**Strap clamp for T-slotted machine tables**

**Who needs it and why**
- Setters on milling and drilling machines hold workpieces down with strap clamps, two or more to a part.
- They lose time hunting for packing of the right height. They want a clamp that comes to the table as one unit.

**Goals**
- Holds work of any height from 12 to 34 mm, with the strap set level to within 0.5 mm.
- Shifts at least 25 mm towards or away from the work without moving its anchor in the table.
- Puts at least 12 kN on the work at its best setting and 6.5 kN at its worst.

**Loads and duty**
- The setter pulls 240 N on a 200 mm spanner, many times a day.
- Nothing may bend for good at that pull, with a margin of 1.5 on yield.
- Average pressure on the top of the cast-iron table: 15 MPa at most.

**Size and mass**
- Footprint: 120 x 45 mm at most.
- The first 5 mm over the work: 16 mm high and 22 mm wide at most, so that cutters can pass.
- Mass: 800 g at most, for one hand.

**Must fit**
- DIN 650 table slots of 14 mm: throat 14 mm, head room 23 mm wide and 9 mm high, floor 23 to 28 mm below the table.
- The setters' 18 mm spanners and their set of hexagon keys.

**Environment**
- Coolant, chips and oil. Threads must still turn by hand after a week on the table.

**Volume and maker**
- 8,000 a year.
- We are a workholding maker with a machining and cold-forming shop. We have no hot-forging press and cannot roll threads on forgings.

## Design

## What the spanner does to the clamp

The pull gives 240 N x 0.2 m = 48 N m. With M12 threads and a usual friction factor of 0.2, the tension is 48 / (0.2 x 0.012) = 20 kN. Everything is sized for that. Oil on the threads brings the factor down to about 0.15, and the same pull then gives 26.7 kN, too much for the strap's margin and for the table.

The strap is a lever with the work at one end, a support at the other and the pull between them. The nearer the pull is to the work, the more force the work gets. The 25 mm of shift therefore costs force at its far end, and the brief allows for this with two force targets.

## Holding up the heel, hooking into the table

| Choice | Option | Result |
|---|---|---|
| Heel support | Step blocks | The 22 mm range in 2 mm steps leaves the strap up to 1 mm off level, against 0.5 allowed, and the blocks are loose |
| | Plain M12 screw through the heel | Stepless, but 12.5 kN on its 10 mm end is 159 MPa on the table |
| | **M12 screw with a broad foot** | Stepless, stays with the strap, 14.7 MPa even astride a table slot, at 20 kN in the bolt |
| Anchor | T-nut and stud | One more piece, and a stud wound too far jacks against the slot's floor and prises at the lips |
| | **T-slot bolt** | One piece, and its flats stop it turning |
| Shift | Strap open at the front | Two prongs straddle a 14 mm gap; within the 22 mm allowed over the work each is 4 mm wide, about half the bearing of a solid nose |
| | **Closed slot** | Leaves a single narrow nose |

## Where the bolt and the support stand

Measured from the nose tip, the slot runs from 21 to 61 mm and the support screw stands at 88 mm. A 12 mm bolt can then stand anywhere from 27 to 55 mm, a shift of 28 mm.

- Bolt forward: the work gets 20 x (88 - 27) / 88 = 13.9 kN.
- Bolt back: the work gets 20 x (88 - 55) / 88 = 7.5 kN, and the foot 12.5 kN.

Moving the screw back to 100 mm would raise the best nose force to 14.6 kN. It would also raise the bending stress to 288 MPa, cut the margin to 1.49 and put the foot's edge at 122 mm, past the 120 mm footprint, so the screw stays at 88.

## The strap's section

Bending is worst with the bolt midway between work and support, at 44 mm: 20,000 x 44 x 44 / 88 = 440,000 N mm. The 14 mm slot leaves two cheeks of 13 x 20 mm, with a section modulus of 26 x 20² / 6 = 1,733 mm³. The stress is 254 MPa.

- Mild steel yielding at 235 MPa would bend for good.
- C45, quenched and tempered, can be counted on for 430 MPa in this section: a margin of 1.7, but only 1.27 at 26.7 kN.
- A 16 mm bar would see 397 MPa. Even at the 490 MPa that thinner tempered C45 reaches, the margin is only 1.2.
- A 25 mm bar adds a quarter to the strap's 470 g, which takes the clamp past 800 g.

So the strap is 40 x 20 mm bar, 100 mm long.

A plain bar end is too big over the work. Side tapers 23.5 mm long narrow it to 14 mm at the tip, and a 31° top bevel lowers it to 11.5 mm. Five millimetres in, the nose is 14.5 mm high and 19.5 mm wide.

## Covering 12 to 34 mm of height

**Support screw.** The foot is 44 mm across because it straddles a table slot whenever the strap lies along one. A 36 mm foot would then have only 477 mm² of sole on the table, and 12,500 N would press with 26 MPa against the 15 allowed. The foot is 8 mm thick and the collar above it 2 mm, so the strap can come down to 10 mm. The collar seats on the strap's underside because a 13 mm counterbore, 3 mm deep, clears the thread's run-out. The stem rises 49 mm above the collar and fills the heel thread up to a height of 38 mm. About 16 mm of thread is engaged. Taking half the thread's cylinder as metal, the shear is 12,500 / (0.5 x π x 12 x 16) = 41 MPa.

The lead angle is atan(1.75 / (π x 10.9)) = 2.9°, well under a friction angle of about 8°, so the setting holds under load. The setter turns the knurled foot by hand, or a 6 mm key in the top of the stem when the foot is out of reach.

**Bolt.** At 34 mm of work, the strap, a 5 mm washer and an 18 mm nut end 77 mm above the table. The lips of the deepest slot add 19 mm, which makes 96 mm above the bolt's head. An 80 mm bolt is too short; 100 mm does it. Its 65 mm of thread also lets the nut down to the lowest setting.

**Washer.** The nut's seat is 16.6 mm across, over a 14 mm slot. Alone it would bear on strips 1.3 mm wide. A 35 mm washer spreads the load over both cheeks.

## Pieces and how they are made

| Piece | Material | Process | What the process asks |
|---|---|---|---|
| Strap | Steel C45, quenched and tempered, painted | Sawn from bright flat bar, milled, drilled and tapped, tempered, tumbled, painted | Bar section left as drawn; round slot ends; top and bottom edges broken 0.3 mm for the paint; thread masked |
| Support screw | Bolt steel 23MnB4, class 8.8, blackened | Cold-headed from wire thicker than the stem (stem extruded, foot upset), thread rolled, foot turned and knurled, hardened | Foot under about 2.5 wire diameters, hence 18 mm wire; 0.8 mm radius and thread run-out at the collar |
| T-slot bolt | Bolt steel 23MnB4, forged, class 10.9, blackened | Bought, DIN 787 M12 x 14 x 100 | – |
| Washer | Steel C45, tempered, blackened | Bought, DIN 6340 for M12 | – |
| Nut | Bolt steel 23MnB4, class 10, blackened | Bought, DIN 6330 B M12 | – |

Forging the strap would need the press we lack. Bar already has the right width and thickness, so milling is left with the nose, slot and heel. The bolt is a forging with a rolled thread, which we cannot make. Bolt, washer and nut are catalogue parts made in far greater numbers than ours.

## Putting it together

1. Check that the heel thread is free of paint, and oil both threads.
2. Wind the support screw into the heel from below, socket end first.
3. Pass the bolt up through the slot.
4. Drop the washer over it and run the nut on, flat end down.
5. Check that the strap slides and that the collar seats.

The bolt's 22 mm head and the washer cannot pass the 14 mm slot, so the clamp travels as one unit.

## Check against the brief

| Target | Verdict |
|---|---|
| Heights 12 to 34 mm | Met: 10 to 38 mm |
| Level within 0.5 mm | Met: stepless, 1.75 mm a turn |
| Shift 25 mm | Met: 28 mm |
| 12 kN best, 6.5 kN worst | To be tested: 13.9 and 7.5 kN worked out, but they depend on thread friction |
| Margin 1.5 on yield | Strap missed with oiled threads: 1.7 at 20 kN, but above 22.6 kN it drops below 1.5, and at 26.7 kN it is 1.27 (430 / 339 MPa). Its steel must change to a stronger one, such as 42CrMo4, quenched and tempered, and the pull be measured. Met by the support screw, 3.9 (12,500 N / 76 mm² = 164 MPa against 640); and by the bolt with its class 10 nut, 3.5 on proof load (70 kN). Washer bending across the slot: to be tested |
| Many times a day | Not shown: each clamping takes the bolt's thread from 0 to 237 MPa (20,000 N / 84.3 mm²), or to 316 MPa with oiled threads, and bends the strap. The fatigue life of both must be worked out, for a number of clampings that the buyer has yet to give |
| Table pressure 15 MPa | Missed with oiled threads. At 20 kN, when the strap lies along the slot and the foot straddles it, 850 mm² of sole is on the table, and 12,500 N / 850 mm² = 14.7 MPa. Clear of the slots it is 8.7 MPa with the foot flat. Above 20.4 kN in the bolt the foot astride a slot exceeds 15 MPa, and at 26.7 kN it reaches 19.6 MPa. That load needs 1,111 mm² of sole, more than a round foot 45 mm across has there, so the screw must get a swivelling oblong pad, and the mass be worked out again. The pull with well-oiled threads must still be measured |
| Footprint 120 x 45 mm | Met: 110 x 44 mm, with the foot 10 mm past the heel and 2 mm past each side |
| Nose 16 x 22 mm | Met: 14.5 x 19.5 mm |
| 800 g | Met: under 780 g |
| DIN 650 slot of 14 mm | Met: neck 13.7 mm, head 22 x 8 mm |
| 18 mm spanner, hexagon keys | Met: nut 18 mm, socket for a 6 mm key |
| Threads free after a week of coolant | To be tested: blackening protects only while oiled |

**Trade-offs I accept**
- On 12 mm work the support screw stands 27 mm above the strap, and the bolt up to 31 mm above the nut. The setter must check that the cutter and its holder clear them.
- The foot's sole, the washer and the nut's seat are flat and do not follow a tilted strap, so levelling matters.
- With the bolt fully forward, the washer overhangs the top bevel by 4.6 mm.
- Nothing stops the support screw from being wound right out.
- On a 5 mm overlap the nose presses with about 185 MPa, enough to mark soft work.
- If the nut is overtightened, the strap bends before the bolt stretches.

design.py (build123d, millimetres) builds the pieces and their assembly, and ends with product, the parts list, where each made piece names the folder of its shop programs. Its other words: bodies: what moves as one, the first standing still; joints: a tree, each at 0 in the pose drawn; lifts_off: kept on by its weight, or free to be pulled out; stops: copies that meet at the end of a range; followers: pushed along until they touch; order: each copy with the way it comes from, and how far; show: about six seconds of the product at work; stands: false if it is held, hung or bolted down; mounted: what a wall, door or bench holds; comes_out: pulls right out; yearly: how many are made in a year; spec: the ratings, loads, sizes and flows of such a product; turn: leaves its place by turning.

FILE: design.py
"""Slotted strap clamp with support screw, M12, for a 14 mm T-slot."""
from math import radians, sqrt, tan

from build123d import *


# Both threads: ISO 261 M12 x 1.75, rolled on the screws
THREAD_D = 12
PITCH = 1.75
BLANK_D = 10.75  # the middle of the 6g pitch diameter
TAP_DRILL = 10.2
COUNTERSINK_D = 12.8

# Strap, like DIN 6314; x runs from the tip to the heel
STRAP_L, STRAP_W, STRAP_H = 100, 40, 20
TIP_W, TIP_H, TIP_R = 14, 11.5, 2
TAPER_L = 23.5
BEVEL_ANGLE = 31
BEVEL_L = (STRAP_H - TIP_H) / tan(radians(BEVEL_ANGLE))
SLOT_L, SLOT_W = 40, 14
SLOT_START = 21
SLOT_X = SLOT_START + SLOT_L / 2
HEEL_X = 88
RELIEF_D, RELIEF_H, RELIEF_POINT = 13, 3, 140  # clears the support screw's run-out, so that its collar seats
RELIEF_TIP = RELIEF_H + RELIEF_D / 2 / tan(radians(RELIEF_POINT / 2))
EDGE_BREAK = 0.3

# T-slot bolt, DIN 787 M12 x 14 x 100, forged, with milled guide flats: head and neck fit a DIN 650 slot of 14
BOLT_L = 100
BOLT_THREAD_L = 65
BOLT_TIP_D, BOLT_TIP_L = 8, 2.5
HEAD_W, HEAD_H, HEAD_R = 22, 8, 2.5
CROWN_W, CROWN_H = 10, 2.5  # the head's underside
FORGE_DRAFT = 3
PARTING_Z, FLASH = 9, 0.4
NECK_W = 13.7
CONE_Z, CONE_H, CONE_BLEND = 11.5, 8.5, 2
BOLT_TOP = HEAD_H + BOLT_L

# Washer, DIN 6340
WASHER_D, WASHER_H, WASHER_R = 35, 5, 0.4
WASHER_BORE = 13

# Nut, DIN 6330 B, for an 18 spanner: the spherical end fits a DIN 6319 cone seat
NUT_AF, NUT_H, NUT_CORNER_R = 18, 18, 0.6
SPHERE_R, SPHERE_BLEND = 17, 4
NUT_TOP_D = 14
NUT_SEAT_D, NUT_CHAMFER_ANGLE = 16.6, 30  # the face on the washer

# Support screw; its socket takes an ISO 2936 key of 6 with play
FOOT_D, FOOT_H, FOOT_CHAMFER = 44, 8, 0.6
COLLAR_D, COLLAR_H = 20, 2
KNURL_TEETH, KNURL_DEPTH = 120, 0.4
STEM_L, STEM_TIP, STEM_FILLET = 49, 1, 0.8
SOCKET_AF, SOCKET_MOUTH_D = 6.1, 7.4
SOCKET_DEPTH = 5
STEM_Z = FOOT_H + COLLAR_H
STEM_TOP = STEM_Z + STEM_L

# Setting
BOLT_X = 34.5
BOLT_PROUD = 4.5
NUT_ANGLE = 5
HEIGHT = 37.5  # from the sole of the foot to the strap's underside
NUT_Z = BOLT_TOP - BOLT_PROUD - NUT_H
WASHER_Z = NUT_Z - WASHER_H
STRAP_Z = WASHER_Z - STRAP_H
FOOT_Z = STRAP_Z - HEIGHT

ON_BASE = (Align.CENTER, Align.CENTER, Align.MIN)


def make_strap():
    with BuildPart() as strap:
        with BuildSketch() as plan:
            with BuildLine():
                Polyline((0, 0), (0, TIP_W / 2), (TAPER_L, STRAP_W / 2), (STRAP_L, STRAP_W / 2), (STRAP_L, 0))
                mirror(about=Plane.XZ)
            make_face()
            fillet(plan.vertices().group_by(Axis.X)[0].filter_by(lambda v: abs(v.Y) > 1), TIP_R)
            with Locations((SLOT_X, 0)):
                SlotOverall(SLOT_L, SLOT_W, mode=Mode.SUBTRACT)
        extrude(amount=STRAP_H)  # flat underside
        with BuildSketch(Plane.XZ):  # drilled relief under the heel
            Polygon((HEEL_X, 0), (HEEL_X + RELIEF_D / 2, 0), (HEEL_X + RELIEF_D / 2, RELIEF_H), (HEEL_X, RELIEF_TIP), align=None)
        revolve(axis=Axis((HEEL_X, 0, 0), (0, 0, 1)), mode=Mode.SUBTRACT)
        chamfer(strap.faces().filter_by(Plane.XY).edges(), EDGE_BREAK)
        with BuildSketch(Plane.XZ):  # bevel of the nose
            Polygon((0, TIP_H), (BEVEL_L, STRAP_H), (0, STRAP_H), align=None)
        extrude(amount=STRAP_W / 2, both=True, mode=Mode.SUBTRACT)
        with Locations((HEEL_X, 0, STRAP_H)):  # heel thread
            CounterSinkHole(THREAD_D / 2, COUNTERSINK_D / 2, counter_sink_angle=90)
    return strap.part


def make_bolt():
    shank_z, thread_z = CONE_Z + CONE_H, BOLT_TOP - BOLT_THREAD_L
    with BuildPart() as bolt:
        with BuildSketch(Plane.XZ) as profile:  # cone, shank and thread
            Polygon((0, PARTING_Z), (HEAD_W, PARTING_Z), (HEAD_W, CONE_Z), (HEAD_W / 2, CONE_Z), (BLANK_D / 2, shank_z),
                    (BLANK_D / 2, thread_z), (THREAD_D / 2, thread_z), (THREAD_D / 2, BOLT_TOP - BOLT_TIP_L),
                    (BOLT_TIP_D / 2, BOLT_TOP), (0, BOLT_TOP), align=None)
            fillet(profile.vertices().sort_by_distance((BLANK_D / 2, shank_z))[0], CONE_BLEND)
        revolve(axis=Axis.Z)
        with BuildSketch(Plane.XY.offset(PARTING_Z)):  # above the dies' parting line
            RectangleRounded(HEAD_W - 2 * FLASH, HEAD_W - 2 * FLASH, HEAD_R)
        extrude(amount=BOLT_TOP, mode=Mode.INTERSECT)
        with BuildSketch(Plane.XY.offset(PARTING_Z)):  # square head
            RectangleRounded(HEAD_W, HEAD_W, HEAD_R)
        extrude(amount=CROWN_H - PARTING_Z, taper=FORGE_DRAFT)
        add(bolt.faces().sort_by(Axis.Z)[0])
        with BuildSketch():  # crown
            RectangleRounded(CROWN_W, CROWN_W, HEAD_R)
        loft()
        with BuildSketch(Plane.XY.offset(HEAD_H)):  # guide flats
            with GridLocations(0, NECK_W + HEAD_W, 1, 2):
                Rectangle(2 * HEAD_W, HEAD_W)
        extrude(amount=shank_z - HEAD_H, mode=Mode.SUBTRACT)
    return bolt.part


def make_washer():
    with BuildPart() as washer:
        with BuildSketch():
            Circle(WASHER_D / 2)
            Circle(WASHER_BORE / 2, mode=Mode.SUBTRACT)
        extrude(amount=WASHER_H)
        fillet(washer.edges().filter_by(GeomType.CIRCLE).group_by(SortBy.RADIUS)[-1], WASHER_R)
    return washer.part


def sphere_z(r):
    """Height of the nut's spherical end at the radius r."""
    return NUT_H - sqrt(SPHERE_R**2 - (NUT_TOP_D / 2)**2) + sqrt(SPHERE_R**2 - r**2)


def make_nut():
    rim = NUT_AF / sqrt(3)
    chamfer_h = (rim - NUT_SEAT_D / 2) * tan(radians(NUT_CHAMFER_ANGLE))
    with BuildPart() as nut:
        with BuildSketch(Plane.XZ) as profile:
            with BuildLine():
                Polyline((NUT_TOP_D / 2, NUT_H), (0, NUT_H), (0, 0), (NUT_SEAT_D / 2, 0), (rim, chamfer_h), (rim, sphere_z(rim)))
                RadiusArc((rim, sphere_z(rim)), (NUT_TOP_D / 2, NUT_H), -SPHERE_R)
            make_face()
            fillet(profile.vertices().sort_by_distance((rim, sphere_z(rim)))[0], SPHERE_BLEND)
        revolve(axis=Axis.Z)
        with BuildSketch() as hexagon:
            RegularPolygon(NUT_AF / 2, 6, major_radius=False)
            fillet(hexagon.vertices(), NUT_CORNER_R)
        extrude(amount=NUT_H, mode=Mode.INTERSECT)
        with Locations(Pos(0, 0, NUT_H), Rot(X=180)):
            CounterSinkHole(THREAD_D / 2, COUNTERSINK_D / 2, counter_sink_angle=90)
    return nut.part


def make_support_screw():
    with BuildPart() as screw:
        Cylinder(FOOT_D / 2 + KNURL_DEPTH, FOOT_H, align=ON_BASE)  # flat sole, in one piece with the stem
        chamfer(screw.edges().filter_by(GeomType.CIRCLE), FOOT_CHAMFER + KNURL_DEPTH)
        with BuildSketch():  # straight knurl: crests and roots in turn
            Polygon(*[polar(FOOT_D / 2 - KNURL_DEPTH * (k % 2), k * 180 / KNURL_TEETH) for k in range(2 * KNURL_TEETH)], align=None)
        extrude(amount=FOOT_H, mode=Mode.INTERSECT)
        Cylinder(COLLAR_D / 2, STEM_Z, align=ON_BASE)
        Cylinder(BLANK_D / 2, STEM_TOP, align=ON_BASE)
        fillet(screw.edges().filter_by_position(Axis.Z, STEM_Z, STEM_Z).sort_by(SortBy.RADIUS)[0], STEM_FILLET)
        with Locations((0, 0, STEM_Z + PITCH)):  # the thread runs out one pitch above the collar
            Cylinder(THREAD_D / 2, STEM_L - PITCH, align=ON_BASE)
        chamfer(screw.edges().sort_by(Axis.Z)[-1], STEM_TIP)
        with BuildSketch(Plane.XY.offset(STEM_TOP)):
            RegularPolygon(SOCKET_AF / 2, 6, major_radius=False)
        extrude(amount=-SOCKET_DEPTH, mode=Mode.SUBTRACT)
        with Locations((0, 0, STEM_TOP)):
            CounterSinkHole(SOCKET_AF / 4, SOCKET_MOUTH_D / 2, SOCKET_DEPTH, counter_sink_angle=90)
    return screw.part


if __name__ == "__main__":
    assembly = Compound(children=[
        Location((0, 0, STRAP_Z)) * make_strap(),  # Strap-1
        Location((BOLT_X, 0, WASHER_Z)) * make_washer(),  # Washer-1
        Location((BOLT_X, 0, 0)) * make_bolt(),  # T-slot bolt-1
        Location((BOLT_X, 0, NUT_Z), (0, 0, NUT_ANGLE)) * make_nut(),  # Nut-1
        Location((HEEL_X, 0, FOOT_Z)) * make_support_screw(),  # Support screw-1
    ])


def m12(male, x, z0, z1):
    return [{"male": male, "d": THREAD_D, "pitch": PITCH, "from": [x, 0, z0], "to": [x, 0, z1]}]


TURN = 360 / PITCH  # degrees a millimetre
LOWEST, HIGHEST = STEM_Z, 38  # clamping height
RISE = [HEIGHT - STEM_TOP, HEIGHT - LOWEST]  # from off its thread until the collar meets the strap
DRAW = [NUT_Z - BOLT_TOP, NUT_Z - BOLT_TOP + BOLT_THREAD_L - 1.5 * PITCH]  # from off the bolt to the thread's run-out
SHIFT = [SLOT_START + THREAD_D / 2 - BOLT_X, SLOT_START + SLOT_L - THREAD_D / 2 - BOLT_X]
SHOW_ANGLE = 12 * 360
BOLT_FORCE, NUT_TORQUE = 20000, 48  # N and N m
NOSE_FORCE = BOLT_FORCE * (HEEL_X - BOLT_X - SHIFT[0]) / HEEL_X  # with the bolt at the front of the slot
FOOT_FORCE = BOLT_FORCE * (BOLT_X + SHIFT[1]) / HEEL_X  # with the bolt at the rear of the slot

product = {
    "name": "Slotted strap clamp with T-slot bolt and support screw",
    "yearly": 8000,
    "pieces": {
        "Strap": {"folder": "strap", "material": "steel C45", "finish": "#747577 paint",
                  "threads": m12(False, HEEL_X, RELIEF_H, STRAP_H)},
        "Support screw": {"folder": "support_screw", "material": "bolt steel 23MnB4", "finish": "blackened steel",
                          "threads": m12(True, 0, STEM_Z + PITCH, STEM_TOP - STEM_TIP)},
        "T-slot bolt": {"bought": "T-slot bolt DIN 787 M12 x 14 x 100, forged, class 10.9", "material": "bolt steel 23MnB4",
                        "finish": "blackened steel", "threads": m12(True, 0, BOLT_TOP - BOLT_THREAD_L, BOLT_TOP)},
        "Washer": {"bought": "washer DIN 6340 for M12, 35 x 13 x 5, tempered", "material": "steel C45", "finish": "blackened steel"},
        "Nut": {"bought": "hexagon nut DIN 6330 B M12, class 10", "material": "bolt steel 23MnB4", "finish": "blackened steel",
                "threads": m12(False, 0, 0, NUT_H)},
    },
    "bodies": {"strap": ["Strap-1"], "washer": ["Washer-1"], "bolt": ["T-slot bolt-1"], "nut": ["Nut-1"],
               "support": ["Support screw-1"]},
    "joints": [  # with the nut slack, bolt, washer and nut hang in the slot by their weight, and slide and swivel there
        {"name": "shift", "type": "slide", "on": "strap", "moves": "washer", "at": [BOLT_X, 0, WASHER_Z],
         "axis": [1, 0, 0], "range": SHIFT, "lifts_off": True},
        {"name": "draw", "type": "turn-slide", "on": "washer", "moves": "bolt", "at": [BOLT_X, 0, NUT_Z],
         "axis": [0, 0, 1], "range": {"slide": DRAW, "turn": [-180, 180]}, "comes_out": True},
        {"name": "tighten", "type": "screw", "on": "bolt", "moves": "nut", "at": [BOLT_X, 0, NUT_Z],
         "axis": [0, 0, -1], "pitch": PITCH, "range": [mm * TURN for mm in DRAW], "comes_out": True},
        {"name": "height", "type": "screw", "on": "strap", "moves": "support", "at": [HEEL_X, 0, STRAP_Z],
         "axis": [0, 0, 1], "pitch": PITCH, "range": [mm * TURN for mm in RISE], "comes_out": True},
    ],
    "followers": [{"joint": "draw.slide", "between": ["Nut-1", "Washer-1"], "toward": -1}],
    "stops": [
        *[{"joint": "shift", "at": end, "between": ["T-slot bolt-1", "Strap-1"]} for end in SHIFT],
        {"joint": "height", "at": RISE[1] * TURN, "between": ["Support screw-1", "Strap-1"]},
    ],
    "order": [
        {"put": ["Strap-1"]},
        {"put": ["Support screw-1"], "from": [0, 0, -1], "travel": 25},
        {"put": ["T-slot bolt-1"], "from": [0, 0, -1], "travel": 50},
        {"put": ["Washer-1"], "from": [0, 0, 1], "travel": 30},
        {"put": ["Nut-1"], "from": [0, 0, 1], "travel": 25},
    ],
    "show": [
        {"move": {"shift": SHIFT[1]}, "seconds": 0.7},
        {"move": {"height": SHOW_ANGLE, "tighten": SHOW_ANGLE}, "seconds": 2.2},
        {"move": {"shift": SHIFT[0]}, "seconds": 0.8},
        {"move": {"tighten": SHOW_ANGLE + 360}, "seconds": 1},
        {"move": {"tighten": 0, "height": 0, "shift": 0}, "seconds": 1.5},
    ],
    "stands": False,
    "mounted": ["T-slot bolt-1", "Support screw-1"],  # the table holds the bolt's head and carries the foot
    "spec": {
        "size": [HEEL_X + FOOT_D / 2, FOOT_D, BOLT_TOP],
        "grams": 770,
        # over the clamping heights, with the nut's whole thread engaged; rated is the torque of an arm on a spanner
        "work": [{"drive": "tighten", "by": "arm", "out": "draw.slide", "travel": HIGHEST - LOWEST, "newtons": BOLT_FORCE,
                  "rated": 1000 * NUT_TORQUE}],
        "mates": [["T-slot bolt-1", "T-nut 14"]],
        # the greatest load on each piece: the nose's and the foot's come at opposite ends of the slot, never together
        "loads": [{"on": "T-slot bolt-1", "newtons": BOLT_FORCE, "way": [0, 0, -1]},
                  {"on": "Support screw-1", "newtons": FOOT_FORCE, "way": [0, 0, 1]},
                  {"on": "Strap-1", "newtons": NOSE_FORCE, "way": [0, 0, 1], "at": [TIP_R, 0, STRAP_Z]},
                  {"joint": "tighten", "newton_metres": NUT_TORQUE}],
    },
}
